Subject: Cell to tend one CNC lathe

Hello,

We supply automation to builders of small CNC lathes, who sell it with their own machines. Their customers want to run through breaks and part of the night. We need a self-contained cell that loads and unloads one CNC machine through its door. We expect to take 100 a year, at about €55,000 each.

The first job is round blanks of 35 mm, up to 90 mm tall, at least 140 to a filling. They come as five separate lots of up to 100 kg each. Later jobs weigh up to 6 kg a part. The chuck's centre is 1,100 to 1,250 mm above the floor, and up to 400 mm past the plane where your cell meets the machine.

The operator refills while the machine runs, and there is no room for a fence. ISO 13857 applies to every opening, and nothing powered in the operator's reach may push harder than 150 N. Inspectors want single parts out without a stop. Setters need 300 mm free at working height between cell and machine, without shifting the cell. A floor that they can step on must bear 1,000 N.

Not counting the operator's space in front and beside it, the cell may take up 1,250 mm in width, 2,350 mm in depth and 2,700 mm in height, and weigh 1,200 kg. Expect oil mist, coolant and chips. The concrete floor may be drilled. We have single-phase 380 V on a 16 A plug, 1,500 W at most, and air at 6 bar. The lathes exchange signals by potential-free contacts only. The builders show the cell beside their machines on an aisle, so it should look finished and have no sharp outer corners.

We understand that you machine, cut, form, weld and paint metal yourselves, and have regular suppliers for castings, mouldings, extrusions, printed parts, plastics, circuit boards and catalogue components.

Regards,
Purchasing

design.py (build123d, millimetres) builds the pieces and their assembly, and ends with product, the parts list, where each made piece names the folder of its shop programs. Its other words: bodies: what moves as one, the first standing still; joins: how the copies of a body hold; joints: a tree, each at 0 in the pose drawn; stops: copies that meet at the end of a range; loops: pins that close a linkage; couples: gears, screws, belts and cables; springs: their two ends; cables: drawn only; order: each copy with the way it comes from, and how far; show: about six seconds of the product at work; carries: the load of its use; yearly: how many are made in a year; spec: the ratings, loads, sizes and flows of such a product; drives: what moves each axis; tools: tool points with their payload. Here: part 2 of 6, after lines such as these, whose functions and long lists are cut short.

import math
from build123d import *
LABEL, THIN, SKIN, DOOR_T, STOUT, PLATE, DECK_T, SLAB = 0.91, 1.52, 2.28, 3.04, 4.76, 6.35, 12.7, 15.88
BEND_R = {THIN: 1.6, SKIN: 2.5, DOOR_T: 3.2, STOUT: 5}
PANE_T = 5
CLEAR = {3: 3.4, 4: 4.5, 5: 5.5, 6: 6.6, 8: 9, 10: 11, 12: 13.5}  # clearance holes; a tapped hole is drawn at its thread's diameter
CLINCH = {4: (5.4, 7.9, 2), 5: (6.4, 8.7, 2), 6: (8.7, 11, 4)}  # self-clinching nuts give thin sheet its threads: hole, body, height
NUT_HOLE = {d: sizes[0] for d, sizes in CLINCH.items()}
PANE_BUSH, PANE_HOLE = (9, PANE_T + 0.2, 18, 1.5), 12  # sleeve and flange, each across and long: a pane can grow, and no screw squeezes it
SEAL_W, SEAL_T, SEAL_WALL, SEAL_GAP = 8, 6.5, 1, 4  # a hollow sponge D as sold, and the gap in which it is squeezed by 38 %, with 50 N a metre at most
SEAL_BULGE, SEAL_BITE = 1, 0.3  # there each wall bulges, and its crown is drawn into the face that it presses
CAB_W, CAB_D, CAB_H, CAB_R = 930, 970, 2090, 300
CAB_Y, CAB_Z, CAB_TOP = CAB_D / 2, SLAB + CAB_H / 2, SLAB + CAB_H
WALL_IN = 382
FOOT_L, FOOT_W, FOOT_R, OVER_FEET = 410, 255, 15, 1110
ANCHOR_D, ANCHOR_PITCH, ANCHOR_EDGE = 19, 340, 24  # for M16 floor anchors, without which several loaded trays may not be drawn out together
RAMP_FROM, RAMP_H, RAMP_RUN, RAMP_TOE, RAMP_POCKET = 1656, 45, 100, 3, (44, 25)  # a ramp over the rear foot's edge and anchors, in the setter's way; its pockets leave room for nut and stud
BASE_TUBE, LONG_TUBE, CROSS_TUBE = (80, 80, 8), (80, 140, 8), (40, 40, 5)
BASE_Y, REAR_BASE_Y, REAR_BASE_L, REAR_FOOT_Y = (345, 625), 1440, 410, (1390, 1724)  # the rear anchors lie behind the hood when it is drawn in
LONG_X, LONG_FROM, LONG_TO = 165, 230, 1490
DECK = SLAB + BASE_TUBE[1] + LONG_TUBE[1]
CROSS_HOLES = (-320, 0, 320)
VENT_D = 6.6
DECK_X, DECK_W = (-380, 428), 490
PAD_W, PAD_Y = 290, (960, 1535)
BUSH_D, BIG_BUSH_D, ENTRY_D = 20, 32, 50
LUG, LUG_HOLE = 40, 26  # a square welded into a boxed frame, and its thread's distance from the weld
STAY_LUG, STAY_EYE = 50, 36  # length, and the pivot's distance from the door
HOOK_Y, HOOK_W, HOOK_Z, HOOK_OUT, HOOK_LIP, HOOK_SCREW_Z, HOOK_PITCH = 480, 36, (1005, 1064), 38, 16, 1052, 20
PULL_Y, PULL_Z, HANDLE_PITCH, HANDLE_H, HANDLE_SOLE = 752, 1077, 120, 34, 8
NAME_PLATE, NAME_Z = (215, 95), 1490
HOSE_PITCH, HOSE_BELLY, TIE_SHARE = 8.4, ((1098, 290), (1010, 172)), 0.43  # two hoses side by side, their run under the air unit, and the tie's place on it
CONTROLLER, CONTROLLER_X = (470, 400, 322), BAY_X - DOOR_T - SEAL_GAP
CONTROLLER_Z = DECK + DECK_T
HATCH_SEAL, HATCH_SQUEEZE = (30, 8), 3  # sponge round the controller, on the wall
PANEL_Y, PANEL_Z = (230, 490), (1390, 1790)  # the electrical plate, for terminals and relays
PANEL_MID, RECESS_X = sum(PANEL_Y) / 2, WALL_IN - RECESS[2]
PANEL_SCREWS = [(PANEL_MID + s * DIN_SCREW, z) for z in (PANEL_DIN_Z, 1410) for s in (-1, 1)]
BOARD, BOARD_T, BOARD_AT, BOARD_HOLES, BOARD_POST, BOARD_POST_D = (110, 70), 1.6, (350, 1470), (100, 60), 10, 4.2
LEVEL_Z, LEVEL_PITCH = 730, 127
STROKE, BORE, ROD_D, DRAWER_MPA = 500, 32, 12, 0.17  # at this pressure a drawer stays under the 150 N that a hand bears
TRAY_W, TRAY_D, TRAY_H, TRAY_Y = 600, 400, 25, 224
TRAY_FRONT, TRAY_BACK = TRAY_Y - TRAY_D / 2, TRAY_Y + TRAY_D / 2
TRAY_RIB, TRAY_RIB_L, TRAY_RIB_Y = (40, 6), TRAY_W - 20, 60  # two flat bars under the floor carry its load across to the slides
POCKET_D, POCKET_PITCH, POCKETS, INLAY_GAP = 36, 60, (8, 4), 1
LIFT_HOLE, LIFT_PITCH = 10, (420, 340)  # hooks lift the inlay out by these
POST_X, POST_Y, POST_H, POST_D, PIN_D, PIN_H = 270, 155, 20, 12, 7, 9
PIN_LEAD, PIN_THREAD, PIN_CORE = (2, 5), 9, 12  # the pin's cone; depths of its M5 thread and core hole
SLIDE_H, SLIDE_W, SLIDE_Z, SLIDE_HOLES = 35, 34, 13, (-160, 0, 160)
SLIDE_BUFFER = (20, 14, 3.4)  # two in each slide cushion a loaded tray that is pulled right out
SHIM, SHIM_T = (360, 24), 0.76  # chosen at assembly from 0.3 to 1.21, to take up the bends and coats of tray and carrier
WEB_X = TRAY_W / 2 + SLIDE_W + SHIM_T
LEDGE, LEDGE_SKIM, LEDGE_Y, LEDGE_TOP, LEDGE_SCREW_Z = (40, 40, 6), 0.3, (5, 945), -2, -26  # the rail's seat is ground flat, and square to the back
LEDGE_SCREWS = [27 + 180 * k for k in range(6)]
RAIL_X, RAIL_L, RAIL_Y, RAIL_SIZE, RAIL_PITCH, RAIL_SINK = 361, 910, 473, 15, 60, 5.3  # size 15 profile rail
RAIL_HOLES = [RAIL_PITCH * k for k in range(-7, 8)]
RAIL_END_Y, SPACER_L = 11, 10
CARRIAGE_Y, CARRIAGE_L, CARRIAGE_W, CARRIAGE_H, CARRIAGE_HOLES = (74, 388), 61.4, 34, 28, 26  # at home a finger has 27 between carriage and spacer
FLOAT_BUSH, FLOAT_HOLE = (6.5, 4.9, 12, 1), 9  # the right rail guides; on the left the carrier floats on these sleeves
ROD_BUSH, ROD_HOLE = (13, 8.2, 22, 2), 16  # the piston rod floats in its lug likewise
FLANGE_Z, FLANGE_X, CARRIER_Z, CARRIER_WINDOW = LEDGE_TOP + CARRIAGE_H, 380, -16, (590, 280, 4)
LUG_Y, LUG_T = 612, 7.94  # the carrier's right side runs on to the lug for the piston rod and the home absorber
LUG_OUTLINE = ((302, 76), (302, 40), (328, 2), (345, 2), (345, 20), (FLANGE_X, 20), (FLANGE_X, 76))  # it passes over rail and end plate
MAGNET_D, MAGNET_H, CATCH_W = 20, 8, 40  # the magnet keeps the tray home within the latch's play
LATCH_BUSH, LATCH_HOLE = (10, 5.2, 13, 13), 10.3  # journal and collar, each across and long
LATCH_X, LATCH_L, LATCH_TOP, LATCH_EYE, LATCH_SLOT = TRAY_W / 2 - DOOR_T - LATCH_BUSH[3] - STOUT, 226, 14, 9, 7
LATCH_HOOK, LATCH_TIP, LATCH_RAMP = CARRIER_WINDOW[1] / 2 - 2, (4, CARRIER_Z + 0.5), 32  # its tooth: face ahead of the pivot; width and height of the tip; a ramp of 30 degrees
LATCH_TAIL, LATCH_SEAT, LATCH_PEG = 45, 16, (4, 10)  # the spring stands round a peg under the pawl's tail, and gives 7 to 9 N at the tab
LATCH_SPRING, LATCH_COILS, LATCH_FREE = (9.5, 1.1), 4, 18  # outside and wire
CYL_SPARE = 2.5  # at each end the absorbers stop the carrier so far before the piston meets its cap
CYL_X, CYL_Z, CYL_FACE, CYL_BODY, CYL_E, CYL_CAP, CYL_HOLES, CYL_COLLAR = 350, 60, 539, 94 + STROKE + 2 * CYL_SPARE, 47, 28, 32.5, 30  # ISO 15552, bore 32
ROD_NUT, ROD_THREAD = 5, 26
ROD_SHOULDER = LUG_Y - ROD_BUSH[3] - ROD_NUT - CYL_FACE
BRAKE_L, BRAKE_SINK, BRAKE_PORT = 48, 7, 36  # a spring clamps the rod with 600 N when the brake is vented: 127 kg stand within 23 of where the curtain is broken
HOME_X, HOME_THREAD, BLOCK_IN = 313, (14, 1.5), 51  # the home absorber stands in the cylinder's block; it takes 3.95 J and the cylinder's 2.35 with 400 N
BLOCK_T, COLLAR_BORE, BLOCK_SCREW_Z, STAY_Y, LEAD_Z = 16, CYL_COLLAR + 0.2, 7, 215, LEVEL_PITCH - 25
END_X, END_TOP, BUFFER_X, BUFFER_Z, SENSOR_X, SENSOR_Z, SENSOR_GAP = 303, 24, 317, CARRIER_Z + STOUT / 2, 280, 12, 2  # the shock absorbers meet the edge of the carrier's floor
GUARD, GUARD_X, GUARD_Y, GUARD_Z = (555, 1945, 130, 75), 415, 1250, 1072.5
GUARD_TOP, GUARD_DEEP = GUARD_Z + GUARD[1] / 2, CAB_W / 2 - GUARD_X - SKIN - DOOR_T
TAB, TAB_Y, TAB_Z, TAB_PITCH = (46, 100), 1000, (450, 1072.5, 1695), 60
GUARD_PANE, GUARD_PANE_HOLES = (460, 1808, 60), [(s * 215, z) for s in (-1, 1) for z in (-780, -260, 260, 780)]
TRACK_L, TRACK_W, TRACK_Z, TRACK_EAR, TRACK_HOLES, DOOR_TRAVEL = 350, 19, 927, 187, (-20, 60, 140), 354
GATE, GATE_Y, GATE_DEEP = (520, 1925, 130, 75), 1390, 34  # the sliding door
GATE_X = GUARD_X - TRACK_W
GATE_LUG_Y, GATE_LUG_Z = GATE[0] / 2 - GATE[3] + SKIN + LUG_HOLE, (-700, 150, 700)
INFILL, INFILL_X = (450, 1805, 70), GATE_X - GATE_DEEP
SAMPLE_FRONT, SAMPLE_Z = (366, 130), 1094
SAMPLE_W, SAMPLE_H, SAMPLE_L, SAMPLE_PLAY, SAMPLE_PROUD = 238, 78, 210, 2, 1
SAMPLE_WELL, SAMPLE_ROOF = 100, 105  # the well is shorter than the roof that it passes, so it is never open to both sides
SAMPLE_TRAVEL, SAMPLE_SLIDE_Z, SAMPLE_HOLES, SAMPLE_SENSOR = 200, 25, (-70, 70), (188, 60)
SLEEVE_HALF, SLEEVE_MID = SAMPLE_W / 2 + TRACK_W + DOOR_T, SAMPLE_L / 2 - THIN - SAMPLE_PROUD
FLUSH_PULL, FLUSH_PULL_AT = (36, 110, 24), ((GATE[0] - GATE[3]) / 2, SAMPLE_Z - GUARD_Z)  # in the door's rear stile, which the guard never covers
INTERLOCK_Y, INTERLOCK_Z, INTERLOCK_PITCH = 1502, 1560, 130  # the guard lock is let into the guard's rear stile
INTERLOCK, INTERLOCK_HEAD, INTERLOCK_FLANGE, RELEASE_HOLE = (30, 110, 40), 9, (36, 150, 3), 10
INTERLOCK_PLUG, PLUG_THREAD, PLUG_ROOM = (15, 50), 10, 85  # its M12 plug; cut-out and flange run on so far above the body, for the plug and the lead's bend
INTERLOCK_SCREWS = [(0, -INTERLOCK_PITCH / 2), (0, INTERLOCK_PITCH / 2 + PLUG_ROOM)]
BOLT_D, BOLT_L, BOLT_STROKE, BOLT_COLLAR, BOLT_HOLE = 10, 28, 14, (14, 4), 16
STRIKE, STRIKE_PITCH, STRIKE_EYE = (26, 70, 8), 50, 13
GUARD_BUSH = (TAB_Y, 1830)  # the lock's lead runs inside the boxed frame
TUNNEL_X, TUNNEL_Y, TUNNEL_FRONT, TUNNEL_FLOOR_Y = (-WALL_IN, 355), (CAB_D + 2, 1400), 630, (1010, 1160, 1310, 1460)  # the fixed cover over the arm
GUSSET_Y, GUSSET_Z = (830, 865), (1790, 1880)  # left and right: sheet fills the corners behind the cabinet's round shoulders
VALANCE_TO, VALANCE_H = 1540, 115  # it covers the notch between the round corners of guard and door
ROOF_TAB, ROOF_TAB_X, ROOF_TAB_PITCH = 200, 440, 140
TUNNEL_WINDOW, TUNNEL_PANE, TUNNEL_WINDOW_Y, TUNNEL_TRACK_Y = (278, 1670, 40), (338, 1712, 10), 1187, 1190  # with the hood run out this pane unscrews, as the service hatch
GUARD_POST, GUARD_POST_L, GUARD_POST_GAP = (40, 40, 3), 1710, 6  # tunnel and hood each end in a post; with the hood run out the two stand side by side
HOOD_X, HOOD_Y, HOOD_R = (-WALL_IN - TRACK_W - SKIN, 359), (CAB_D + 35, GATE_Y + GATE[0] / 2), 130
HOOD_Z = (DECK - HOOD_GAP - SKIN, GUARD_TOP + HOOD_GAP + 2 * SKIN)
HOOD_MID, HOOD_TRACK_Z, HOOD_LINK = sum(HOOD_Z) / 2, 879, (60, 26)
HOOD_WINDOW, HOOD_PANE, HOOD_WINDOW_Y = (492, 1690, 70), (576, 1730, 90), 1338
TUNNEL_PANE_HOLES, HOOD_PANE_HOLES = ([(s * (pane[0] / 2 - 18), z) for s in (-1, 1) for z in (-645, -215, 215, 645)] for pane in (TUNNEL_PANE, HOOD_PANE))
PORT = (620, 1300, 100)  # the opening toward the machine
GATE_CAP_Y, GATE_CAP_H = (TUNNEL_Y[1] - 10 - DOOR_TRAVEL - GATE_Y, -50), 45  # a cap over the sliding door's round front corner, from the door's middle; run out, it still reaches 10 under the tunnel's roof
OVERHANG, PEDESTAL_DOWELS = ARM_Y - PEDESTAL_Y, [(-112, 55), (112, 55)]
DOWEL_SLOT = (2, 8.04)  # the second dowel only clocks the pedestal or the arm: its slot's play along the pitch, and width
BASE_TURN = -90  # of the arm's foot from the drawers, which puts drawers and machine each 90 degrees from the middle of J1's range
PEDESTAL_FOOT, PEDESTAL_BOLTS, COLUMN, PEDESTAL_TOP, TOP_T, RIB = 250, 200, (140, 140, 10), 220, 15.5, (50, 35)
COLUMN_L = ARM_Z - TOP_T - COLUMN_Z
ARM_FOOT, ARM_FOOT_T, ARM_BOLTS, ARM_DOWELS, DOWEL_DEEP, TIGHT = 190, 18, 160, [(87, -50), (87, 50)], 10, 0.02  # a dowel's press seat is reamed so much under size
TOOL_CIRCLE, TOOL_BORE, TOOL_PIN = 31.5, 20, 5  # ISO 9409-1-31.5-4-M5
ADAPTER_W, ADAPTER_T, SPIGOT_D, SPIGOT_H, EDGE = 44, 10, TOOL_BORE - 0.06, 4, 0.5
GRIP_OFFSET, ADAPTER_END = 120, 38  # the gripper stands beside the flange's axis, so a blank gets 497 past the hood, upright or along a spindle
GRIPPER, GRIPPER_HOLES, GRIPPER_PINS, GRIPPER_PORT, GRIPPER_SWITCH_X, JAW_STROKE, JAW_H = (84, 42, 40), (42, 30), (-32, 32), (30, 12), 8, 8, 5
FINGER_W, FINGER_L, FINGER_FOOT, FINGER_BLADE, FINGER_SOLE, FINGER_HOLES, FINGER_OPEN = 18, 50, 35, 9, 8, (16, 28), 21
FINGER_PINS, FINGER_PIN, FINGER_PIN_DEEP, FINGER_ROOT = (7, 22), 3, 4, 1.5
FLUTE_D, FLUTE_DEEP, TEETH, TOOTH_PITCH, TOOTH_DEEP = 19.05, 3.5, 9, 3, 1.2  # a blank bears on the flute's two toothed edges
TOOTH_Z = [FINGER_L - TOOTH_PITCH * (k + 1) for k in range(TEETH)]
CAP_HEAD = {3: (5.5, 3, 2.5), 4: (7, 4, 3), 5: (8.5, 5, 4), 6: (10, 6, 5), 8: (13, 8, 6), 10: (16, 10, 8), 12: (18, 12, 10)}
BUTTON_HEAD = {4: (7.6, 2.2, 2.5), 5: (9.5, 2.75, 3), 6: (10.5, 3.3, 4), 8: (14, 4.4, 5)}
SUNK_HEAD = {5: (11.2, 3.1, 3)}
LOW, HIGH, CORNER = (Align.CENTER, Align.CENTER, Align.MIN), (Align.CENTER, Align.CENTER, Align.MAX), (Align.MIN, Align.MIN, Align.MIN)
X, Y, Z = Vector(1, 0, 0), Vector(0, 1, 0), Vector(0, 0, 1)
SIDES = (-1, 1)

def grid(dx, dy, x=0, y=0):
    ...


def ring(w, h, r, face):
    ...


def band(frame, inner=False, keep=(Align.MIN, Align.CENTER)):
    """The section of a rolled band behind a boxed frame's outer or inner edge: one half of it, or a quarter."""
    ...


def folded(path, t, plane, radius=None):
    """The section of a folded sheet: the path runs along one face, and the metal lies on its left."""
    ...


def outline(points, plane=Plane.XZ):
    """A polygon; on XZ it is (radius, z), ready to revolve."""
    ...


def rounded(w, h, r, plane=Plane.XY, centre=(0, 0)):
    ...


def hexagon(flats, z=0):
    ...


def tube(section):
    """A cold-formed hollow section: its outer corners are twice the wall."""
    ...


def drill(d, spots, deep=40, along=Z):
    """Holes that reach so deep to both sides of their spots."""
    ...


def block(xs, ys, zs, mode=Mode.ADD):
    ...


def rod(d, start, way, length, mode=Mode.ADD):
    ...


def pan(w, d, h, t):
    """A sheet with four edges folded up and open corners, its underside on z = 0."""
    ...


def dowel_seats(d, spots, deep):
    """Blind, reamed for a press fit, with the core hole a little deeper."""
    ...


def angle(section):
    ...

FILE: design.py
def make_stay_lug():
    with BuildPart() as lug:
        Box(STAY_LUG, LUG, STOUT, align=(Align.MIN, Align.CENTER, Align.MIN))
        fillet(lug.edges().filter_by(Axis.Z).group_by(Axis.X)[-1], 8)
        drill(LATCH_HOLE, [(STAY_EYE, 0)])
    return lug.part


def make_pendant_hook():
    """Its x points out of the door, and its z is the cell's."""
    with BuildPart() as hook:
        extrude(folded([(0, HOOK_Z[1]), (0, HOOK_Z[0]), (HOOK_OUT, HOOK_Z[0]), (HOOK_OUT, HOOK_Z[0] + HOOK_LIP)], DOOR_T, Plane.XZ), amount=HOOK_W / 2, both=True)
        fillet(hook.edges().filter_by(Axis.X).group_by(Axis.Z)[-1], 8)
        drill(CLEAR[4], [(0, s * HOOK_PITCH / 2, HOOK_SCREW_Z) for s in SIDES], 5, X)
    return hook.part


def make_name_plate():
    with BuildPart() as plate:
        extrude(rounded(*NAME_PLATE, 2), amount=LABEL)
    return plate.part


def make_electrical_plate():
    """Drawn in the cell's y and z."""
    with BuildPart() as plate:
        extrude(rounded(PANEL_Y[1] - PANEL_Y[0], PANEL_Z[1] - PANEL_Z[0], 5, centre=(PANEL_MID, sum(PANEL_Z) / 2)), amount=THIN)
        drill(CLEAR[5], PANEL_SCREWS)
        drill(BOARD_POST_D, grid(*BOARD_HOLES, *BOARD_AT))
    return plate.part


def make_machine_relay_board():
    with BuildPart() as board:
        Box(*BOARD, BOARD_T, align=LOW)
        drill(3.2, grid(*BOARD_HOLES))
    return board.part


# ======== Drawers
def ledge(side):
    """An angle: the rail sits on its face y = 0, its face x = 0 lies on the wall, and its z runs along the cell's y or against it."""
    extrude(angle(LEDGE).moved(Pos(0, -LEDGE_SKIM, -side * LEDGE_Y[0])), amount=LEDGE_Y[1] - LEDGE_Y[0], dir=Z * -side)
    split(bisect_by=Plane.ZX)
    drill(4, [(WALL_IN - RAIL_X, 0, -side * y) for y in (RAIL_END_Y, *(RAIL_Y + u for u in RAIL_HOLES))], 10, Y)
    drill(CLEAR[6], [(0, LEDGE_TOP - LEDGE_SCREW_Z, -side * y) for y in LEDGE_SCREWS], 10, X)


def make_left_ledge():
    with BuildPart() as bar:
        ledge(-1)
    return bar.part


def make_right_ledge():
    with BuildPart() as bar:
        ledge(1)
        drill(BUSH_D + 1, [(0, LEDGE_TOP + LEVEL_PITCH - LEAD_Z, -CAB_Y)], 10, X)  # for the tubes of the cylinder below
    return bar.part


def make_right_end_plate():
    """Welded across a ledge's rear end; drawn in |x| and the level's z. M12 x 1 for the shock absorber."""
    with BuildPart() as plate:
        block((END_X, WALL_IN - 1), (LEDGE_TOP - LEDGE[1], LEDGE_TOP), (0, PLATE))
        fillet(plate.edges().filter_by(Axis.Z), 3)
        drill(12, [(BUFFER_X, BUFFER_Z)])
    return plate.part


def make_left_end_plate():
    """Its arm holds the sensor that sees a tray at the pick position."""
    with BuildPart() as plate:
        outer, low, tip = WALL_IN - 1, LEDGE_TOP - LEDGE[1], SENSOR_X - 15
        extrude(outline([(END_X, low), (outer, low), (outer, LEDGE_TOP), (END_X, END_TOP), (tip, END_TOP), (tip, 0)], Plane.XY), amount=PLATE, dir=Z)
        fillet(plate.edges().filter_by(Axis.Z), 3)
        drill(12, [(BUFFER_X, BUFFER_Z), (SENSOR_X, SENSOR_Z)])
    return plate.part


CARRIAGE_SCREWS = {s: [p for y in CARRIAGE_Y for p in grid(CARRIAGE_HOLES, CARRIAGE_HOLES, s * RAIL_X, y)] for s in SIDES}


def make_carrier():
    """A hat section that hangs between the four carriages; the latch hooks behind its window's front edge."""
    web, catch_y = WEB_X + STOUT, TRAY_BACK + MAGNET_H
    hat = [(-FLANGE_X, FLANGE_Z), (-web, FLANGE_Z), (-web, CARRIER_Z), (web, CARRIER_Z), (web, FLANGE_Z), (FLANGE_X, FLANGE_Z)]
    with BuildPart() as carrier:
        extrude(folded(hat, STOUT, Plane.XZ.offset(-TRAY_FRONT)), amount=TRAY_D, dir=Y)
        extrude(folded([(web, LUG_OUTLINE[2][1]), *hat[-2:]], STOUT, Plane.XZ.offset(-TRAY_BACK)), amount=LUG_Y - TRAY_BACK, dir=Y)
        extrude(folded([(TRAY_BACK, CARRIER_Z), (catch_y + STOUT, CARRIER_Z), (catch_y + STOUT, TRAY_H)], STOUT, Plane.YZ), amount=CATCH_W / 2, both=True)
        extrude(rounded(*CARRIER_WINDOW, Plane.XY.offset(CARRIER_Z), (0, TRAY_Y)), amount=STOUT, mode=Mode.SUBTRACT)
        for s, d in zip(SIDES, (FLOAT_HOLE, 5.2)):
            drill(d, [(*p, FLANGE_Z) for p in CARRIAGE_SCREWS[s]], 8)
        drill(CLEAR[6], [(s * WEB_X, TRAY_Y + u, SLIDE_Z) for s in SIDES for u in SLIDE_HOLES], 8, X)
        drill(5, [(0, catch_y, SLIDE_Z)], 8, Y)
    return carrier.part


def make_carrier_lug():
    """Welded across the end of the carrier's tongue; drawn in the cell's x and the level's z."""
    with BuildPart() as lug:
        extrude(outline(LUG_OUTLINE, Plane.XY), amount=LUG_T, dir=Z)
        fillet(lug.edges().filter_by(Axis.Z), 3)
        drill(ROD_HOLE, [(CYL_X, CYL_Z)])
    return lug.part


def make_slide_shim():
    with BuildPart() as shim:
        extrude(rounded(*SHIM, 3), amount=SHIM_T)
        drill(CLEAR[6], [(u, 0) for u in SLIDE_HOLES])
    return shim.part


PIN_SPOTS, STANDOFF_SPOTS = grid(2 * POST_X, 2 * POST_Y), [(0, s * POST_Y) for s in SIDES]


def make_tray():
    with BuildPart() as tray:
        pan(TRAY_W, TRAY_D, TRAY_H, DOOR_T)
        slot = LATCH_X + (STOUT - LATCH_SLOT) / 2
        block((slot, slot + LATCH_SLOT), (-LATCH_HOOK - 3, LATCH_TIP[0] + LATCH_RAMP + 3 - LATCH_HOOK), (0, DOOR_T), Mode.SUBTRACT)  # for the latch's tooth
        block((slot - 1, TRAY_W), (-TRAY_D, BEND_R[DOOR_T] + 2 * DOOR_T - TRAY_D / 2), (0, TRAY_H), Mode.SUBTRACT)  # for its finger tab
        drill(CLEAR[5], PIN_SPOTS + STANDOFF_SPOTS, 5)
        drill(CLEAR[6], [(s * TRAY_W / 2, u, SLIDE_Z) for s in SIDES for u in SLIDE_HOLES], 4, X)
        drill(CLEAR[6], [(s * HANDLE_PITCH / 2, -TRAY_D / 2, SLIDE_Z) for s in SIDES], 4, Y)
    return tray.part


def make_tray_rib():
    """Flat bar, stitch-welded along both edges to the tray's underside: six welds of 30 a side."""
    with BuildPart() as rib:
        Box(*TRAY_RIB, TRAY_RIB_L)
    return rib.part


def make_tray_latch():
    """A pawl that a spring under its tail holds on the tray's floor; drawn in the tray's y and z. The carrier's pull draws it down, and a finger lifts it."""
    low, high, tip = SLIDE_Z - LATCH_EYE, SLIDE_Z + LATCH_EYE, LATCH_TIP[0] - LATCH_HOOK
    with BuildPart() as latch:
        extrude(outline([(LATCH_EYE, low), (2 * LATCH_EYE, LATCH_SEAT), (LATCH_TAIL + 7, LATCH_SEAT), (LATCH_TAIL + 7, LATCH_SEAT + 3.5), (LATCH_EYE, high), (-LATCH_EYE, high),
                         (-3 * LATCH_EYE, LATCH_TOP), (-LATCH_L, LATCH_TOP), (-LATCH_L, DOOR_T), (-LATCH_HOOK, DOOR_T), (-LATCH_HOOK, LATCH_TIP[1]),
                         (tip, LATCH_TIP[1]), (tip + LATCH_RAMP, DOOR_T), (-3 * LATCH_EYE, DOOR_T), (-LATCH_EYE, low)], Plane.XY), amount=STOUT, dir=Z)
        block((LATCH_TAIL - LATCH_PEG[0] / 2, LATCH_TAIL + LATCH_PEG[0] / 2), (LATCH_SEAT - LATCH_PEG[1], LATCH_SEAT), (0, STOUT))
        fillet(latch.edges().filter_by(Axis.Z).group_by(Axis.X)[0], 5)
        drill(LATCH_HOLE, [(0, SLIDE_Z)])
    return latch.part


def make_latch_spring():
    outer, wire = LATCH_SPRING
    with BuildPart() as spring:
        Cylinder(outer / 2, LATCH_SEAT - DOOR_T, align=LOW)
        drill(outer - 2 * wire, [(0, 0)])
    return spring.part


def stepped_bush(sizes, bore):
    """The step between sleeve and collar is z = 0; the collar stands on it."""
    sleeve, long, collar, thick = sizes
    revolve(outline([(bore / 2, -long), (sleeve / 2, -long), (sleeve / 2, 0), (collar / 2, 0), (collar / 2, thick), (bore / 2, thick)]))


def make_latch_bush():
    with BuildPart() as bush:
        stepped_bush(LATCH_BUSH, CLEAR[6])
    return bush.part


def make_inlay():
    """It is located by a round hole and a slot on the two front pins; the rear pins only carry it."""
    with BuildPart() as inlay:
        with BuildSketch():
            RectangleRounded(TRAY_W - 2 * (DOOR_T + INLAY_GAP), TRAY_D - 2 * (DOOR_T + INLAY_GAP), 4)
            with GridLocations(POCKET_PITCH, POCKET_PITCH, *POCKETS):
                Circle(POCKET_D / 2, mode=Mode.SUBTRACT)
            with Locations(PIN_SPOTS[1]):
                SlotOverall(PIN_D + 3, PIN_D + 0.3, mode=Mode.SUBTRACT)
        extrude(amount=SKIN)
        drill(PIN_D + 0.3, PIN_SPOTS[:1])
        drill(PIN_D + 1.5, PIN_SPOTS[2:])
        drill(CLEAR[6], STANDOFF_SPOTS)
        drill(LIFT_HOLE, grid(*LIFT_PITCH))
    return inlay.part


def make_inlay_pin():
    top = POST_H + PIN_H
    with BuildPart() as pin:
        revolve(outline([(0, 0), (POST_D / 2, 0), (POST_D / 2, POST_H), (PIN_D / 2, POST_H), (PIN_D / 2, top - PIN_LEAD[1]), (PIN_D / 2 - PIN_LEAD[0], top), (0, top)]))
        drill(5, [(0, 0)], PIN_THREAD)
        drill(4.2, [(0, 0)], PIN_CORE)
    return pin.part

def make_cylinder_block():
    """On the cylinder's front face (ISO 15552, bore 32); its +x edge bears on the wall."""
    reach = WALL_IN - CYL_X
    with BuildPart() as mount:
        block((-BLOCK_IN, reach), (-CYL_E / 2, CYL_E / 2), (0, BLOCK_T))
        drill(HOME_THREAD[0], [(HOME_X - CYL_X, 0)])
        drill(COLLAR_BORE, [(0, 0)])
        drill(CLEAR[6], grid(CYL_HOLES, CYL_HOLES))
        drill(6, [(reach, s * BLOCK_SCREW_Z, BLOCK_T / 2) for s in SIDES], 11.5, X)
        drill(5, [(reach, s * BLOCK_SCREW_Z, BLOCK_T / 2) for s in SIDES], 14, X)
    return mount.part


# ======== Guard
TAB_NUTS = [(TAB_Y, z + s * TAB_PITCH / 2) for z in TAB_Z for s in SIDES]
ROOF_NUTS = [(s * ROOF_TAB_PITCH / 2, GUARD[1] / 2 - SKIN, ROOF_TAB_X - GUARD_X - DOOR_T - GUARD_DEEP / 2) for s in SIDES]
INTERLOCK_SPOT = Vector(INTERLOCK_Y - GUARD_Y, INTERLOCK_Z - GUARD_Z)
GUARD_NUTS = {6: [(y - GUARD_Y, z - GUARD_Z) for y, z in TAB_NUTS], 5: GUARD_PANE_HOLES + grid(2 * TRACK_EAR, 2 * TRACK_Z) + [INTERLOCK_SPOT + Vector(spot) for spot in INTERLOCK_SCREWS]}


def make_guard_face():
    with BuildPart() as face:
        extrude(ring(*GUARD), amount=SKIN)
    return face.part


def make_guard_back():
    """Its gusset reaches forward to the round shoulder of the cabinet."""
    with BuildPart() as back:
        block((GUSSET_Y[1] - GUARD_Y, GUARD[3] - GUARD[0] / 2), (GUSSET_Z[1] - GUARD_Z, GUARD[1] / 2), (0, DOOR_T))
        block((GUARD[3] - GUARD[0] / 2, GUARD[2] - GUARD[0] / 2), (GUARD[1] / 2 - GUARD[3], GUARD[1] / 2), (0, DOOR_T))
        drill(2 * (CAB_R + 2), [(CAB_D - CAB_R - GUARD_Y, CAB_TOP - CAB_R - GUARD_Z)])
        extrude(ring(*GUARD), amount=DOOR_T)
        for d, spots in GUARD_NUTS.items():
            drill(NUT_HOLE[d], spots)
        drill(BUSH_D, [(GUARD_BUSH[0] - GUARD_Y, GUARD_BUSH[1] - GUARD_Z)])
        extrude(rounded(INTERLOCK[0] + 1, INTERLOCK[1] + PLUG_ROOM + 1, 3, centre=INTERLOCK_SPOT + Y * PLUG_ROOM / 2), amount=DOOR_T, mode=Mode.SUBTRACT)
    return back.part


def make_guard_outer_band():
    """The upper one takes the nuts for the tunnel's roof, and lets a key reach the guard lock's release; in the lower one the holes drain."""
    with BuildPart() as strip:
        extrude(band(GUARD, keep=(Align.CENTER, Align.MIN)), amount=GUARD_DEEP / 2, both=True)
        drill(NUT_HOLE[5], ROOF_NUTS, 10, Y)
        drill(RELEASE_HOLE, [(GUARD[0] / 2, INTERLOCK_SPOT.Y, 0)], 10, X)
    return strip.part


def make_guard_inner_band():
    with BuildPart() as strip:
        extrude(band(GUARD, True), amount=GUARD_DEEP / 2, both=True)
    return strip.part


def make_guard_pane():
    with BuildPart() as pane:
        extrude(rounded(*GUARD_PANE), amount=PANE_T)
        drill(PANE_HOLE, GUARD_PANE_HOLES)
    return pane.part


def make_pane_bush():
    with BuildPart() as bush:
        stepped_bush(PANE_BUSH, CLEAR[5])
    return bush.part


# ======== Sliding door with the sample drawer
STRIKE_SPOT = Vector(INTERLOCK_Y - DOOR_TRAVEL - GATE_Y, INTERLOCK_SPOT.Y)
STRIKE_NUTS = [STRIKE_SPOT + Y * s * STRIKE_PITCH / 2 for s in SIDES]


def make_sliding_door_face():
    with BuildPart() as face:
        block((GATE_CAP_Y[0], GATE[2] - GATE[0] / 2), (GATE[1] / 2 - GATE_CAP_H, GATE[1] / 2), (0, SKIN))  # it fills the round front corner under the cap
        extrude(ring(*GATE), amount=SKIN)
        drill(CLEAR[6], [(GUARD_Y + u - GATE_Y, s * TRACK_Z) for u in TRACK_HOLES for s in SIDES])
        drill(NUT_HOLE[5], STRIKE_NUTS)
        drill(BOLT_HOLE, [STRIKE_SPOT])
        extrude(rounded(*FLUSH_PULL[:2], 6, centre=FLUSH_PULL_AT), amount=SKIN, mode=Mode.SUBTRACT)
    return face.part


def make_sliding_door_outer_band():
    with BuildPart() as strip:
        extrude(band(GATE), amount=(GATE_DEEP - SKIN) / 2, both=True)
    return strip.part


def make_sliding_door_inner_band():
    with BuildPart() as strip:
        extrude(band(GATE, True), amount=(GATE_DEEP - SKIN) / 2, both=True)
    return strip.part


def make_sliding_door_cap():
    """Welded on the door's top, which is z = 0; its y = 0 is the door's middle."""
    with BuildPart() as cap:
        block((HOOD_X[1], GATE_X), GATE_CAP_Y, (0, SKIN))
        fillet(cap.edges().filter_by(Axis.Z).group_by(Axis.Y)[-1], 6)
    return cap.part


def make_sliding_door_infill():
    with BuildPart() as infill:
        extrude(rounded(*INFILL), amount=THIN)
        with Locations((0, SAMPLE_Z - GUARD_Z)):
            Box(SAMPLE_W + 2 * SAMPLE_PLAY, SAMPLE_H + 2 * SAMPLE_PLAY, 10, mode=Mode.SUBTRACT)
            with Locations((0, SAMPLE_SLIDE_Z - SAMPLE_H / 2)):
                Box(SAMPLE_W + 2 * TRACK_W + 1, SLIDE_H + 2 * SAMPLE_PLAY, 10, mode=Mode.SUBTRACT)  # for the drawer's rails
        drill(CLEAR[6], [(s * GATE_LUG_Y, z) for s in SIDES for z in GATE_LUG_Z])
    return infill.part


SLEEVE_BACK = SLEEVE_MID + SAMPLE_L / 2 + MAGNET_H


def make_sample_sleeve():
    """An open box behind the infill's cut-out, which carries the drawer's rails; z = 0 is the drawer's underside."""
    floor, top, back, corner = -SAMPLE_PLAY - DOOR_T, SAMPLE_H + SAMPLE_PLAY, SLEEVE_BACK + DOOR_T, BEND_R[DOOR_T] + 2 * DOOR_T
    with BuildPart() as sleeve:
        extrude(folded([(-SLEEVE_HALF, top), (-SLEEVE_HALF, floor), (SLEEVE_HALF, floor), (SLEEVE_HALF, top)], DOOR_T, Plane.XZ), amount=back - corner, dir=Y)
        extrude(folded([(0, floor), (back, floor), (back, top)], DOOR_T, Plane.YZ), amount=SLEEVE_HALF - corner, both=True)
        drill(CLEAR[6], [(s * SLEEVE_HALF, SLEEVE_MID + u, SAMPLE_SLIDE_Z) for s in SIDES for u in SAMPLE_HOLES], 5, X)
        drill(5, [(0, back, SAMPLE_H / 2)], 5, Y)
        drill(12, [(-SLEEVE_HALF, *SAMPLE_SENSOR)], 5, X)
    return sleeve.part


def make_sample_roof():
    with BuildPart() as roof:
        block((-SLEEVE_HALF, SLEEVE_HALF), (0, SAMPLE_ROOF), (0, SKIN))
    return roof.part


def make_sample_drawer():
    with BuildPart() as drawer:
        pan(SAMPLE_W, SAMPLE_L, SAMPLE_H, SKIN)
        drill(CLEAR[6], [(s * HANDLE_PITCH / 2, -SAMPLE_L / 2, SAMPLE_H / 2) for s in SIDES], 4, Y)
        drill(CLEAR[6], [(s * SAMPLE_W / 2, u, SAMPLE_SLIDE_Z) for s in SIDES for u in SAMPLE_HOLES], 4, X)
    return drawer.part


def make_sample_divider():
    """The front wall of the well that the arm lays a part in."""
    with BuildPart() as divider:
        block((SKIN - SAMPLE_W / 2, SAMPLE_W / 2 - SKIN), (SKIN, SAMPLE_H), (0, SKIN))
        chamfer(divider.edges().filter_by(Axis.Z).group_by(Axis.Y)[0], 3)
    return divider.part


def make_sample_front():
    with BuildPart() as front:
        extrude(rounded(*SAMPLE_FRONT, 2), amount=SKIN)
        drill(CLEAR[6], [(s * HANDLE_PITCH / 2, 0) for s in SIDES])
    return front.part


# ======== The fixed tunnel over the arm
TUNNEL_NUTS = {6: TAB_NUTS, 5: [(TUNNEL_WINDOW_Y + u, HOOD_MID + v) for u, v in TUNNEL_PANE_HOLES] + grid(2 * TRACK_EAR, 2 * HOOD_TRACK_Z, TUNNEL_TRACK_Y, HOOD_MID)}


def make_tunnel_roof():
    with BuildPart() as roof:
        block((2 - WALL_IN, WALL_IN - 2), (TUNNEL_FRONT, TUNNEL_Y[1]), (0, SKIN))  # clear of the cabinet's walls
        block((-WALL_IN, GUARD_X + DOOR_T), (GUSSET_Y[1], TUNNEL_Y[1]), (0, SKIN))
        fillet(roof.edges().filter_by(Axis.Z).group_by(Axis.X)[-1], 6)
        block((GUARD_X, ROOF_TAB_X + 10), (GUARD_Y - ROOF_TAB / 2, GUARD_Y + ROOF_TAB / 2), (0, SKIN))
        fillet(roof.edges().filter_by(Axis.Z).group_by(Axis.X)[-1], 6)
        drill(CLEAR[6], [(x, TUNNEL_FRONT + CROSS_TUBE[0] / 2) for x in CROSS_HOLES] + [(ROOF_TAB_X, GUARD_Y + s * ROOF_TAB_PITCH / 2) for s in SIDES])
    return roof.part


def make_tunnel_valance():
    """Drawn in the cell's y and z."""
    with BuildPart() as valance:
        block((TUNNEL_Y[0], VALANCE_TO), (GUARD_TOP - VALANCE_H, GUARD_TOP), (0, SKIN))
        fillet(valance.edges().filter_by(Axis.Z).group_by(Axis.Y)[0], 15)
        drill(12, [(GUARD_Y + u, GUARD_Z + TRACK_Z) for u in TRACK_HOLES])  # the way to the screws of the door's upper rail
    return valance.part


def floor_strip(side, t):
    """The fixed floor on one side of the pedestal's pad; it covers the hood's floor when that is drawn in."""
    block((side * (PAD_W / 2 + 5), TUNNEL_X[side > 0]), (TUNNEL_Y[0], LONG_TO), (0, t))
    drill(CLEAR[8], [(side * LONG_X, y) for y in TUNNEL_FLOOR_Y])


def make_tunnel_floor():
    with BuildPart() as floor:
        floor_strip(-1, PLATE)
    return floor.part


def make_tread_plate():
    """It carries a setter on its free edge."""
    with BuildPart() as floor:
        floor_strip(1, PLATE)
    return floor.part


def make_tunnel_side():
    """Drawn in the cell's y and z."""
    with BuildPart() as side:
        block(TUNNEL_Y, (DECK + PLATE, GUARD_TOP), (0, DOOR_T))
        block((GUSSET_Y[0], TUNNEL_Y[0]), (GUSSET_Z[0], GUARD_TOP), (0, DOOR_T))
        extrude(rounded(*TUNNEL_WINDOW, centre=(TUNNEL_WINDOW_Y, HOOD_MID)), amount=DOOR_T, mode=Mode.SUBTRACT)
        block((TUNNEL_Y[1] - GUARD_POST[1], TUNNEL_Y[1]), [HOOD_MID + s * GUARD_POST_L / 2 for s in SIDES], (0, DOOR_T), Mode.SUBTRACT)  # for the post
        for d, spots in TUNNEL_NUTS.items():
            drill(NUT_HOLE[d], spots)
    return side.part


def make_guard_post():
    with BuildPart() as post:
        extrude(tube(GUARD_POST), amount=GUARD_POST_L / 2, both=True)
    return post.part


def make_tunnel_pane():
    with BuildPart() as pane:
        extrude(rounded(*TUNNEL_PANE), amount=PANE_T)
        drill(PANE_HOLE, TUNNEL_PANE_HOLES)
    return pane.part


# ======== The hood, which runs out with the sliding door
CHEEK_NUTS = [(HOOD_WINDOW_Y + u, HOOD_MID + v) for u, v in HOOD_PANE_HOLES]
CHEEK_SCREWS = [(TUNNEL_TRACK_Y + u, HOOD_MID + s * HOOD_TRACK_Z) for u in TRACK_HOLES for s in SIDES]


def hood_half(path):
    """Roof or floor, rolled into half of the rear wall with its opening."""
    extrude(folded(path, SKIN, Plane.YZ.offset(HOOD_X[0]), HOOD_R - SKIN), amount=HOOD_X[1] - HOOD_X[0], dir=X)
    extrude(rounded(*PORT, Plane.XZ.offset(-HOOD_Y[1]), (sum(HOOD_X) / 2, HOOD_MID)), amount=10, both=True, mode=Mode.SUBTRACT)


def make_hood_roof():
    with BuildPart() as roof:
        hood_half([(HOOD_Y[1], HOOD_MID), (HOOD_Y[1], HOOD_Z[1]), (HOOD_Y[0], HOOD_Z[1])])
    return roof.part


def make_hood_floor():
    """It is slotted round the base's two long tubes."""
    with BuildPart() as floor:
        hood_half([(HOOD_Y[0], HOOD_Z[0]), (HOOD_Y[1], HOOD_Z[0]), (HOOD_Y[1], HOOD_MID)])
        for s in SIDES:
            extrude(rounded(LONG_TUBE[0] + 10, 2 * (LONG_TO + 12 - HOOD_Y[0]), 10, Plane.XY.offset(HOOD_Z[0]), (s * LONG_X, HOOD_Y[0])), amount=SKIN, mode=Mode.SUBTRACT)
    return floor.part


def make_hood_cheek():
    """The hood's left side; drawn in the cell's y and z."""
    with BuildPart() as cheek:
        block((HOOD_Y[0], HOOD_Y[1] - SKIN), (HOOD_Z[0] + SKIN, HOOD_Z[1] - SKIN), (0, SKIN))
        fillet(cheek.edges().filter_by(Axis.Z).group_by(Axis.X)[-1], HOOD_R - SKIN)
        extrude(rounded(*HOOD_WINDOW, centre=(HOOD_WINDOW_Y, HOOD_MID)), amount=SKIN, mode=Mode.SUBTRACT)
        drill(NUT_HOLE[5], CHEEK_NUTS)
        drill(CLEAR[6], CHEEK_SCREWS)
    return cheek.part


def make_hood_link():
    """Welded to the hood's rear wall; a screw of the door's infill goes through its hole, which is the origin."""
    reach = HOOD_Y[1] - SKIN - GATE_Y - GATE_LUG_Y
    with BuildPart() as link:
        block((reach - HOOD_LINK[0], reach), (-HOOD_LINK[1] / 2, HOOD_LINK[1] / 2), (0, PLATE))
        fillet(link.edges().filter_by(Axis.Z).group_by(Axis.X)[0], 8)
        drill(CLEAR[6], [(0, 0)])
    return link.part


def make_hood_pane():
    with BuildPart() as pane:
        extrude(rounded(*HOOD_PANE), amount=PANE_T)
        drill(PANE_HOLE, HOOD_PANE_HOLES)
    return pane.part


# ======== Pedestal and hand
FOOT_VENTS = grid(90, 90)  # inside the column; they also hold the foot on the mill


def make_pedestal_foot():
    with BuildPart() as foot:
        extrude(rounded(PEDESTAL_FOOT, PEDESTAL_FOOT, 15), amount=SLAB)
        drill(CLEAR[12], grid(PEDESTAL_BOLTS, PEDESTAL_BOLTS))
        drill(VENT_D, FOOT_VENTS)
        drill(8 + TIGHT, PEDESTAL_DOWELS[:1])
        with BuildSketch():
            with Locations(PEDESTAL_DOWELS[1]):
                SlotCenterToCenter(*DOWEL_SLOT)
        extrude(amount=SLAB, mode=Mode.SUBTRACT)
    return foot.part


def make_pedestal_column():
    with BuildPart() as column:
        extrude(tube(COLUMN), amount=COLUMN_L)
    return column.part


def make_pedestal_rib(top=RIB[1]):
    with BuildPart() as rib:
        extrude(outline([(10, 0), (RIB[0], 0), (top, COLUMN_L), (10, COLUMN_L), (0, COLUMN_L - 10), (0, 10)], Plane.XY), amount=PLATE, dir=Z)
    return rib.part


def make_pedestal_rear_rib():
    """It carries the top's overhang."""
    return make_pedestal_rib(RIB[1] + OVERHANG)


TOP_DOWELS = [Vector(*p, TOP_T).rotate(Axis.Z, BASE_TURN) for p in ARM_DOWELS]
TOP_SEAT = DOWEL_DEEP + 1  # blind, so that a dowel can't drop out of the arm's foot


def make_pedestal_top():
    """Ground flat; the arm's foot takes four M10 screws, and its two dowels enter a hole and a slot."""
    with BuildPart() as top:
        extrude(rounded(PEDESTAL_TOP + OVERHANG, PEDESTAL_TOP, 15, centre=(OVERHANG / 2, 0)), amount=TOP_T)
        drill(10, grid(ARM_BOLTS, ARM_BOLTS))
        drill(8 + TIGHT, TOP_DOWELS[:1], TOP_SEAT)
        drill(7.8, TOP_DOWELS[:1], TOP_SEAT + 0.5)
        with BuildSketch(Plane(TOP_DOWELS[1])):
            SlotCenterToCenter(*DOWEL_SLOT)
        extrude(amount=-TOP_SEAT, mode=Mode.SUBTRACT)
    return top.part


TOOL_SCREWS = [(TOOL_CIRCLE / 2 * math.cos(a), TOOL_CIRCLE / 2 * math.sin(a)) for a in (math.radians(45 + 90 * k) for k in range(4))]


ADAPTER_PINS = [(TOOL_CIRCLE / 2, 0), *((GRIP_OFFSET + x, 0) for x in GRIPPER_PINS)]


def make_gripper_adapter():
    """z = 0 bears on the arm's flange, ISO 9409-1-31.5-4-M5."""
    ends = -ADAPTER_W / 2, GRIP_OFFSET + ADAPTER_END
    with BuildPart() as adapter:
        with BuildSketch():
            with Locations((sum(ends) / 2, 0)):
                SlotOverall(ends[1] - ends[0], ADAPTER_W)
        extrude(amount=ADAPTER_T)
        Cylinder(SPIGOT_D / 2, SPIGOT_H, align=HIGH)
        chamfer(adapter.edges().group_by(Axis.Z)[0], EDGE)
        with Locations(*[(*p, ADAPTER_T) for p in TOOL_SCREWS]):
            CounterSinkHole(CLEAR[5] / 2, SUNK_HEAD[5][0] / 2, counter_sink_angle=90)
        drill(5, grid(*GRIPPER_HOLES, GRIP_OFFSET))
        drill(TOOL_PIN - TIGHT, ADAPTER_PINS)
        drill(5, [(GRIP_OFFSET, ADAPTER_W / 2, ADAPTER_T / 2)], 9, Y)
        drill(4.2, [(GRIP_OFFSET, ADAPTER_W / 2, ADAPTER_T / 2)], 12, Y)
    return adapter.part


def make_gripper_finger():
    """x = 0 is the gripping face, with a flute along it and teeth across; z = 0 bears on the jaw."""
    with BuildPart() as finger:
        extrude(outline([(0, 0), (FINGER_FOOT, 0), (FINGER_FOOT, FINGER_SOLE), (FINGER_BLADE, FINGER_SOLE), (FINGER_BLADE, FINGER_L), (0, FINGER_L)]), amount=FINGER_W / 2, both=True)
        fillet(finger.edges().filter_by(Axis.Y).sort_by_distance((FINGER_BLADE, 0, FINGER_SOLE))[0], FINGER_ROOT)
        drill(FLUTE_D, [(FLUTE_DEEP - FLUTE_D / 2, 0)], FINGER_L)
        for z in TOOTH_Z:
            extrude(outline([(0, z - TOOTH_DEEP), (TOOTH_DEEP, z), (0, z + TOOTH_DEEP)]), amount=FINGER_W, both=True, mode=Mode.SUBTRACT)
        drill(CLEAR[5], [(x, 0) for x in FINGER_HOLES], FINGER_SOLE)
        dowel_seats(FINGER_PIN, [(x, 0) for x in FINGER_PINS], FINGER_PIN_DEEP)
    return finger.part


# ======== Bought: screws and small parts
def make_cap_screw(d, length):
    head, high, key = CAP_HEAD[d]
    with BuildPart() as screw:
        revolve(outline([(0, -length), (0.4 * d, -length), (d / 2, 0.1 * d - length), (d / 2, 0), (head / 2, 0), (head / 2, 0.9 * high), (0.45 * head, high), (0, high)]))
        extrude(hexagon(key, high), amount=-0.55 * high, mode=Mode.SUBTRACT)
    return screw.part


def make_button_screw(d, length):
    head, high, key = BUTTON_HEAD[d]
    with BuildPart() as screw:
        revolve(outline([(0, -length), (0.4 * d, -length), (d / 2, 0.1 * d - length), (d / 2, 0), (head / 2, 0), (head / 2, 0.15 * high), (0.42 * head, 0.5 * high), (0.24 * head, high), (0, high)]))
        extrude(hexagon(key, high), amount=-0.6 * high, mode=Mode.SUBTRACT)
    return screw.part


def make_sunk_screw(d, length):
    head, high, key = SUNK_HEAD[d]
    with BuildPart() as screw:
        revolve(outline([(0, -length), (0.4 * d, -length), (d / 2, 0.1 * d - length), (d / 2, -high), (head / 2, 0), (0, 0)]))
        extrude(hexagon(key), amount=-0.7 * high, mode=Mode.SUBTRACT)
    return screw.part


def make_nut(d, flats, high):
    """Also a hexagon standoff."""
    with BuildPart() as nut:
        extrude(hexagon(flats), amount=high)
        drill(d, [(0, 0)])
    return nut.part


def make_dowel(d, length):
    with BuildPart() as dowel:
        Cylinder(d / 2, length, align=LOW)
        chamfer(dowel.edges().filter_by(GeomType.CIRCLE), d / 10)
    return dowel.part


def make_spacer():
    with BuildPart() as spacer:
        Cylinder(5, SPACER_L, align=LOW)
        drill(4.3, [(0, 0)])
    return spacer.part


def make_flanged_sleeve(sizes, bore):
    with BuildPart() as sleeve:
        stepped_bush(sizes, bore)
    return sleeve.part


def make_board_post():
    with BuildPart() as post:
        Cylinder(BOARD_POST_D / 2, BOARD_POST, align=LOW)
        drill(3, [(0, 0)])
    return post.part


def make_clinch_nut(d):
    hole, body, high = CLINCH[d]
    with BuildPart() as nut:
        stepped_bush((hole, 0.9, body, high), d)
    return nut.part


def make_strip(sizes):
    with BuildPart() as strip:
        Box(*sizes, align=LOW)
    return strip.part


def make_snap_bush(hole, wall, cable=None):
    r, bore = hole / 2, cable / 2 if cable else hole / 2 - 1.5
    with BuildPart() as bush:
        revolve(outline([(bore, -wall), (r, -wall), (r, 0), (r + 2, 0), (r + 1.5, 1.6), (bore, 1.6)]))
    return bush.part


def make_cable_entry(hole, wall, leads):
    """A round plate with a membrane for each lead."""
    with BuildPart() as entry:
        revolve(outline([(0, -wall), (hole / 2, -wall), (hole / 2, 0), (hole / 2 + 2, 0), (hole / 2 + 1.5, 1.6), (0, 1.6)]))
        for u, v, d in leads:
            drill(d + 0.2, [(u, v)])
    return entry.part


def make_seal(w, h, r):
    """A hollow D laid round this middle line, with its ends butted and its foot on z = 0. It is drawn as it sits, flattened into its gap, with its walls bulged."""
    high = SEAL_GAP + SEAL_BITE
    with BuildPart() as seal:
        for inset, mode in ((0, Mode.ADD), (SEAL_WALL, Mode.SUBTRACT)):
            with BuildSketch(Plane.XZ) as section:
                with Locations((w / 2, -high / 2)):
                    SlotOverall(SEAL_W + 2 * (SEAL_BULGE - inset), high - 2 * inset)
            sweep(section.sketch, rounded(w, h, r).wire(), mode=mode)
    return seal.part


def make_hatch_seal():
    """Three lengths of sponge strip round the controller; drawn in the cell's y and z."""
    half, top = CONTROLLER[0] / 2 - HATCH_SQUEEZE, CONTROLLER_Z + CONTROLLER[1] - HATCH_SQUEEZE
    with BuildPart() as seal:
        block([CAB_Y + s * (half + HATCH_SEAL[0]) for s in SIDES], (DECK - 8, top + HATCH_SEAL[0]), (0, HATCH_SEAL[1]))
        block([CAB_Y + s * half for s in SIDES], (0, top), (0, HATCH_SEAL[1]), Mode.SUBTRACT)
        block([CAB_Y + s * DECK_W / 2 for s in SIDES], (0, CONTROLLER_Z), (0, HATCH_SEAL[1]), Mode.SUBTRACT)
    return seal.part


def make_cable_tie():
    """Round both air hoses, which run along z."""
    with BuildPart() as tie:
        with BuildSketch():
            SlotCenterToCenter(HOSE_PITCH, 10)
            with Locations((0, 6.5)):
                Rectangle(4.5, 4)
            SlotCenterToCenter(HOSE_PITCH, 8, mode=Mode.SUBTRACT)
        extrude(amount=1.8, both=True)
    return tie.part


def make_gland(thread, flats, cable, high):
    with BuildPart() as gland:
        extrude(hexagon(flats), amount=3.5)
        revolve(outline([(0, -8), (thread / 2, -8), (thread / 2, 5.5), (0.55 * flats, 5.5), (0.55 * flats, high - 5), (0.4 * flats, high), (0, high)]))
        drill(cable, [(0, 0)])
    return gland.part


def make_washer(bore, outer, thick):
    with BuildPart() as washer:
        Cylinder(outer / 2, thick, align=LOW)
        drill(bore, [(0, 0)])
    return washer.part


def make_earth_terminal():
    """Its barrel points along -x."""
    with BuildPart() as ring_terminal:
        add(make_washer(5.3, 10, 0.8))
        block((-10, -4), (-2, 2), (0, 0.8))
        rod(5.6, (-8, 0, 2.9), -X, 12)
    return ring_terminal.part


def make_cable_holder(out, cable):
    """Its eye lies along x."""
    with BuildPart() as holder:
        extrude(rounded(25, 25, 3), amount=3)
        block((-4, 4), (-2.5, 2.5), (3, out))
        rod(cable + 4, (-4, 0, out), X, 8)
        drill(cable + 0.2, [(0, 0, out)], 5, X)
    return holder.part


def make_drain_fitting():
    """Its flat flange stands on z = 0, and its hose tail points down."""
    with BuildPart() as fitting:
        revolve(outline([(3, -30), (4, -30), (4, -10), (6, -10), (6, 0), (10, 0), (9, 1), (3, 1)]))
    return fitting.part


def make_foot_ramp():
    """Drawn in the cell's place, with its slopes at the rear and at both ends."""
    side, rear = FOOT_L / 2, REAR_FOOT_Y[1]
    with BuildPart() as ramp:
        extrude(outline([(RAMP_FROM, 0), (rear + RAMP_RUN, 0), (rear + RAMP_RUN, RAMP_TOE), (rear, RAMP_H), (RAMP_FROM, RAMP_H)], Plane.YZ), amount=side + RAMP_RUN, both=True)
        extrude(outline([(-side - RAMP_RUN, 0), (side + RAMP_RUN, 0), (side + RAMP_RUN, RAMP_TOE), (side, RAMP_H), (-side, RAMP_H), (-side - RAMP_RUN, RAMP_TOE)]), amount=CAB_H, both=True, mode=Mode.INTERSECT)
        block((-side - 1, side + 1), (0, rear + 1), (0, SLAB), Mode.SUBTRACT)
        for s in SIDES:
            rod(RAMP_POCKET[0], (s * ANCHOR_PITCH / 2, rear - ANCHOR_EDGE, SLAB), Z, RAMP_POCKET[1], Mode.SUBTRACT)
    return ramp.part


def make_mains_plug():
    """The cord enters at z = 0."""
    with BuildPart() as plug:
        revolve(outline([(0, 0), (13, 0), (15, 28), (24, 45), (28, 95), (28, 103), (21.75, 103), (21.75, 140), (19.5, 140), (19.5, 106), (0, 106)]))
        with Locations((0, 0, 106)):
            with PolarLocations(8.75, 3, start_angle=-90):
                Cylinder(2.5, 32, align=LOW)
    return plug.part


def make_machine_plug():
    """The cable enters at z = 0."""
    with BuildPart() as plug:
        rod(30, (0, 0, 0), Z, 25)
        extrude(rounded(94, 43, 6, Plane.XY.offset(25)), amount=76)
        drill(3, [(8.5 * (k - 3.5), 5.4 * (row - 1.5), 101) for row in range(4) for k in range(8)], 12)
    return plug.part


def make_flush_pull():
    w, h, deep = FLUSH_PULL
    with BuildPart() as pull:
        extrude(rounded(w + 10, h + 10, 10), amount=2)
        extrude(rounded(w, h, 6), amount=-deep)
        extrude(rounded(w - 4, h - 4, 4, Plane.XY.offset(2)), amount=-deep, mode=Mode.SUBTRACT)
    return pull.part


def make_bridge_handle():
    half = HANDLE_PITCH / 2
    with BuildPart() as handle:
        extrude(outline([(-half - 14, 0), (-half - 9, HANDLE_H), (half + 9, HANDLE_H), (half + 14, 0), (half - 11, 0), (half - 11, HANDLE_H - 11), (11 - half, HANDLE_H - 11), (11 - half, 0)]), amount=11, both=True)
        fillet(handle.edges().filter_by(Axis.Y).filter_by_position(Axis.Z, 1, HANDLE_H), 7)
        with BuildSketch(Plane.XY.offset(HANDLE_SOLE)):
            with GridLocations(HANDLE_PITCH + 20, 1, 2, 1):
                SlotCenterToCenter(20, 12)  # open pockets for the screws' heads
        extrude(amount=HANDLE_H, mode=Mode.SUBTRACT)
        drill(CLEAR[6], [(s * half, 0) for s in SIDES])
    return handle.part


def make_bow_handle():
    with BuildPart() as handle:
        extrude(rounded(HANDLE_PITCH + 16, 2 * (HANDLE_H + 10), 28, Plane.XZ), amount=10, both=True)
        extrude(rounded(HANDLE_PITCH - 16, 2 * (HANDLE_H - 2), 14, Plane.XZ), amount=10, both=True, mode=Mode.SUBTRACT)
        fillet(handle.edges().filter_by(Axis.Y, reverse=True), 4)
        split(bisect_by=Plane.XY)
        drill(6, [(s * HANDLE_PITCH / 2, 0) for s in SIDES], 12)
    return handle.part


# ======== Bought: guides and cylinders
def rail_section(play):
    w, n, h = RAIL_SIZE / 2 + play, RAIL_SIZE / 2 - 2 + play, RAIL_SIZE
    half = [(w, 0), (w, 0.45 * h), (n, 0.58 * h), (n, 0.68 * h), (w, 0.8 * h), (w, h - 0.75 + play), (w - 0.75, h + play)]
    return outline(half + [(-x, z) for x, z in reversed(half)])


def make_profile_rail():
    with BuildPart() as rail:
        extrude(rail_section(0), amount=RAIL_L / 2, both=True)
        with Locations(*[(0, u, RAIL_SIZE) for u in RAIL_HOLES]):
            CounterBoreHole(CLEAR[4] / 2, 3.75, RAIL_SINK)
    return rail.part


def make_rail_carriage():
    with BuildPart() as carriage:
        block((-CARRIAGE_W / 2, CARRIAGE_W / 2), (-19.7, 19.7), (4.3, CARRIAGE_H))
        block((0.5 - CARRIAGE_W / 2, CARRIAGE_W / 2 - 0.5), (-CARRIAGE_L / 2, CARRIAGE_L / 2), (4.3, CARRIAGE_H - 1))  # end caps with wipers
        extrude(rail_section(0.05), amount=CARRIAGE_L, both=True, mode=Mode.SUBTRACT)
        drill(4, [(*p, CARRIAGE_H) for p in grid(CARRIAGE_HOLES, CARRIAGE_HOLES)], 6)
    return carriage.part


def slider_section(width, play, flip=False):
    thick = 0.37 * width + play
    half = [(7 + play, 0), (7 + play, 3.5 - play), (12 + play, 3.5 - play), (12 + play, thick)]
    return outline([(y, width - z if flip else z) for y, z in half + [(-y, z) for y, z in reversed(half)]], Plane.YZ)

def make_slide_bar(length, width, holes, ears=0):
    """A telescopic rail's fixed or moving bar: its seat is z = 0, and its lug is the stop. Ears: sunk holes beyond the middle beam."""
    thick = 0.37 * width
    with BuildPart() as bar:
        extrude(slider_section(width, 0), amount=ears + 13 if ears else length / 2, both=True)
        block((length / 4 - 5, length / 4 + 5), (-9.9, 9.9), (thick, 0.47 * width))
        if holes:
            drill(6, [(u, 0) for u in holes], min(12, thick))
        if ears:
            with Locations(*[(s * ears, 0, thick) for s in SIDES]):
                CounterSinkHole(CLEAR[5] / 2, SUNK_HEAD[5][0] / 2, counter_sink_angle=90)
    return bar.part


def make_slide_beam(length, width, travel, buffer=0):
    """The middle beam; the ends of its two grooves stop the bars. Buffer: the length of one that lies in each groove's run-out end."""
    # Balls and detents aren't drawn
    thick, lug = 0.37 * width, length / 4 + 5
    with BuildPart() as beam:
        block((-length / 2, length / 2), (-SLIDE_H / 2, SLIDE_H / 2), (2, width - 2))
        fillet(beam.edges().filter_by(Axis.X), 1.5)
        for flip in (False, True):
            extrude(slider_section(width, 0.05, flip), amount=length, both=True, mode=Mode.SUBTRACT)
        block((lug, lug - 10 - travel / 2 - buffer), (-10, 10), (thick, 0.48 * width), Mode.SUBTRACT)
        block((-lug, 10 + travel / 2 + buffer - lug), (-10, 10), (width - thick, 0.52 * width), Mode.SUBTRACT)
    return beam.part


def make_slide_buffer(length, width, travel):
    """It lies in the end of a beam's groove, with room to bulge, and meets a bar's lug; z = 0 is that bar's seat."""
    (long, wide, thick), face, floor = SLIDE_BUFFER, length / 4 - 5 - travel / 2, 0.48 * width
    with BuildPart() as buffer:
        block((face - long, face), (-wide / 2, wide / 2), (floor - thick, floor))
    return buffer.part


CYL_PORTS = (-CYL_CAP / 2, CYL_CAP / 2 - CYL_BODY)


def make_cylinder_body():
    """The front face is z = 0, the rod points to +z, the ports to +y and the wall lies at -x."""
    with BuildPart() as body:
        for z in (-CYL_CAP, -CYL_BODY):
            extrude(rounded(CYL_E, CYL_E, 4.7, Plane.XY.offset(z)), amount=CYL_CAP)
        with BuildSketch(Plane.XY.offset(-CYL_CAP)):
            RectangleRounded(CYL_E - 3, CYL_E - 3, 5.6)
            with PolarLocations(CYL_E / 2 - 1.5, 3, start_angle=-90, angular_range=270):
                Rectangle(8, 5.2, mode=Mode.SUBTRACT)  # sensor slots
        extrude(amount=2 * CYL_CAP - CYL_BODY)
        rod(CYL_COLLAR, (0, 0, 0), Z, 18)
        rod(CYL_COLLAR - 6, (0, 0, -CYL_BODY), -Z, 4)
        rod(BORE, (0, 0, -CYL_CAP), -Z, CYL_BODY - 2 * CYL_CAP, Mode.SUBTRACT)
        drill(ROD_D + 0.2, [(0, 0)])
        drill(6, [(*p, z) for p in grid(CYL_HOLES, CYL_HOLES) for z in (0, -CYL_BODY)], 16)
        with BuildSketch(Plane.XY.offset(-CYL_BODY)):
            with GridLocations(CYL_HOLES, CYL_HOLES, 2, 2):
                Circle(6)
                Circle(5, mode=Mode.SUBTRACT)
                RegularPolygon(3.2, 6, major_radius=False)  # the heads of the end cap's sleeve screws
        extrude(amount=3, mode=Mode.SUBTRACT)
        drill(9.73, [(0, CYL_E / 2, z) for z in CYL_PORTS], 9, Y)  # G1/8
        drill(4, [(1.5 - CYL_E / 2, 0, STAY_Y - CYL_FACE)], 5, X)  # a slot nut in the barrel's T-slot, drawn as a tapped hole
    return body.part


def make_piston_rod():
    back, piston, tip = CYL_CAP - CYL_BODY + CYL_SPARE, CYL_BODY - 2 * (CYL_CAP + CYL_SPARE) - STROKE, ROD_SHOULDER + ROD_THREAD
    with BuildPart() as piston_rod:
        revolve(outline([(0, back), (15.9, back), (15.9, back + piston), (6, back + piston), (6, ROD_SHOULDER), (5, ROD_SHOULDER), (5, tip - 1), (4, tip), (0, tip)]))
    return piston_rod.part


def make_rod_brake():
    """For ISO 15552, bore 32; z = 0 is its seat, and its port points to +y."""
    # Its spring, piston and collet aren't drawn
    with BuildPart() as brake:
        extrude(rounded(CYL_E, CYL_E, 4.7), amount=BRAKE_L)
        drill(ROD_D + 0.2, [(0, 0)], BRAKE_L)
        drill(COLLAR_BORE, [(0, 0)], 3)
        with Locations(*[(*p, BRAKE_L) for p in grid(CYL_HOLES, CYL_HOLES)]):
            CounterBoreHole(CLEAR[6] / 2, 5.5, BRAKE_SINK)
        drill(9.73, [(0, CYL_E / 2, BRAKE_PORT)], 9, Y)  # G1/8
    return brake.part


def make_quick_exhaust():
    with BuildPart() as elbow:
        rod(9.73, (0, 0, 0), -Z, 6)
        extrude(hexagon(13), amount=4)
        rod(14, (0, 0, 4), Z, 14)
        rod(11, (0, 0, 18), Z, 4)  # its silencer
        rod(9, (0, 0, 11), X, 17)
    return elbow.part


def make_cylinder_switch():
    with BuildPart() as switch:
        Box(5.2, 5, 28, align=(Align.CENTER, Align.MIN, Align.CENTER))
    return switch.part


def make_flow_control():
    with BuildPart() as elbow:
        rod(9.73, (0, 0, 0), -Z, 6)
        extrude(hexagon(13), amount=4)
        rod(13, (0, 0, 4), Z, 14)
        rod(7, (0, 0, 18), Z, 5)
        rod(11, (0, 0, 11), X, 17)
    return elbow.part


def make_shock_absorber():
    """z = 0 is the face of its lock nut."""
    # Its nose stands 10 further out until the carrier meets it; it is drawn pushed in, at the hard stop
    reach = LEDGE_Y[1] + PLATE - TRAY_BACK - STROKE
    with BuildPart() as absorber:
        revolve(outline([(0, -reach), (4, -reach), (4, 7 - reach), (6, 7 - reach), (6, 34), (0, 34)]))
        extrude(hexagon(14), amount=4)
    return absorber.part


def make_home_absorber():
    """z = 0 is the face of its lock nut."""
    # Its nose stands 20 further out until the carrier's lug meets it; it is drawn pushed in, at the hard stop
    reach, r = LUG_Y - CYL_FACE - BLOCK_T, HOME_THREAD[0] / 2
    with BuildPart() as absorber:
        revolve(outline([(0, -50), (r, -50), (r, reach - 9), (r - 1, reach - 9), (r - 1, reach), (0, reach)]))
        extrude(hexagon(19), amount=6)
    return absorber.part


def make_inductive_sensor(target):
    """z = 0 is the face of its lock nut, so far from what it sees."""
    with BuildPart() as sensor:
        rod(12, (0, 0, SENSOR_GAP - target), Z, 50)
        extrude(hexagon(17), amount=4)
    return sensor.part


def make_pot_magnet():
    with BuildPart() as magnet:
        rod(MAGNET_D, (0, 0, 0), Z, MAGNET_H)
        rod(5, (0, 0, 0), -Z, 8)
    return magnet.part
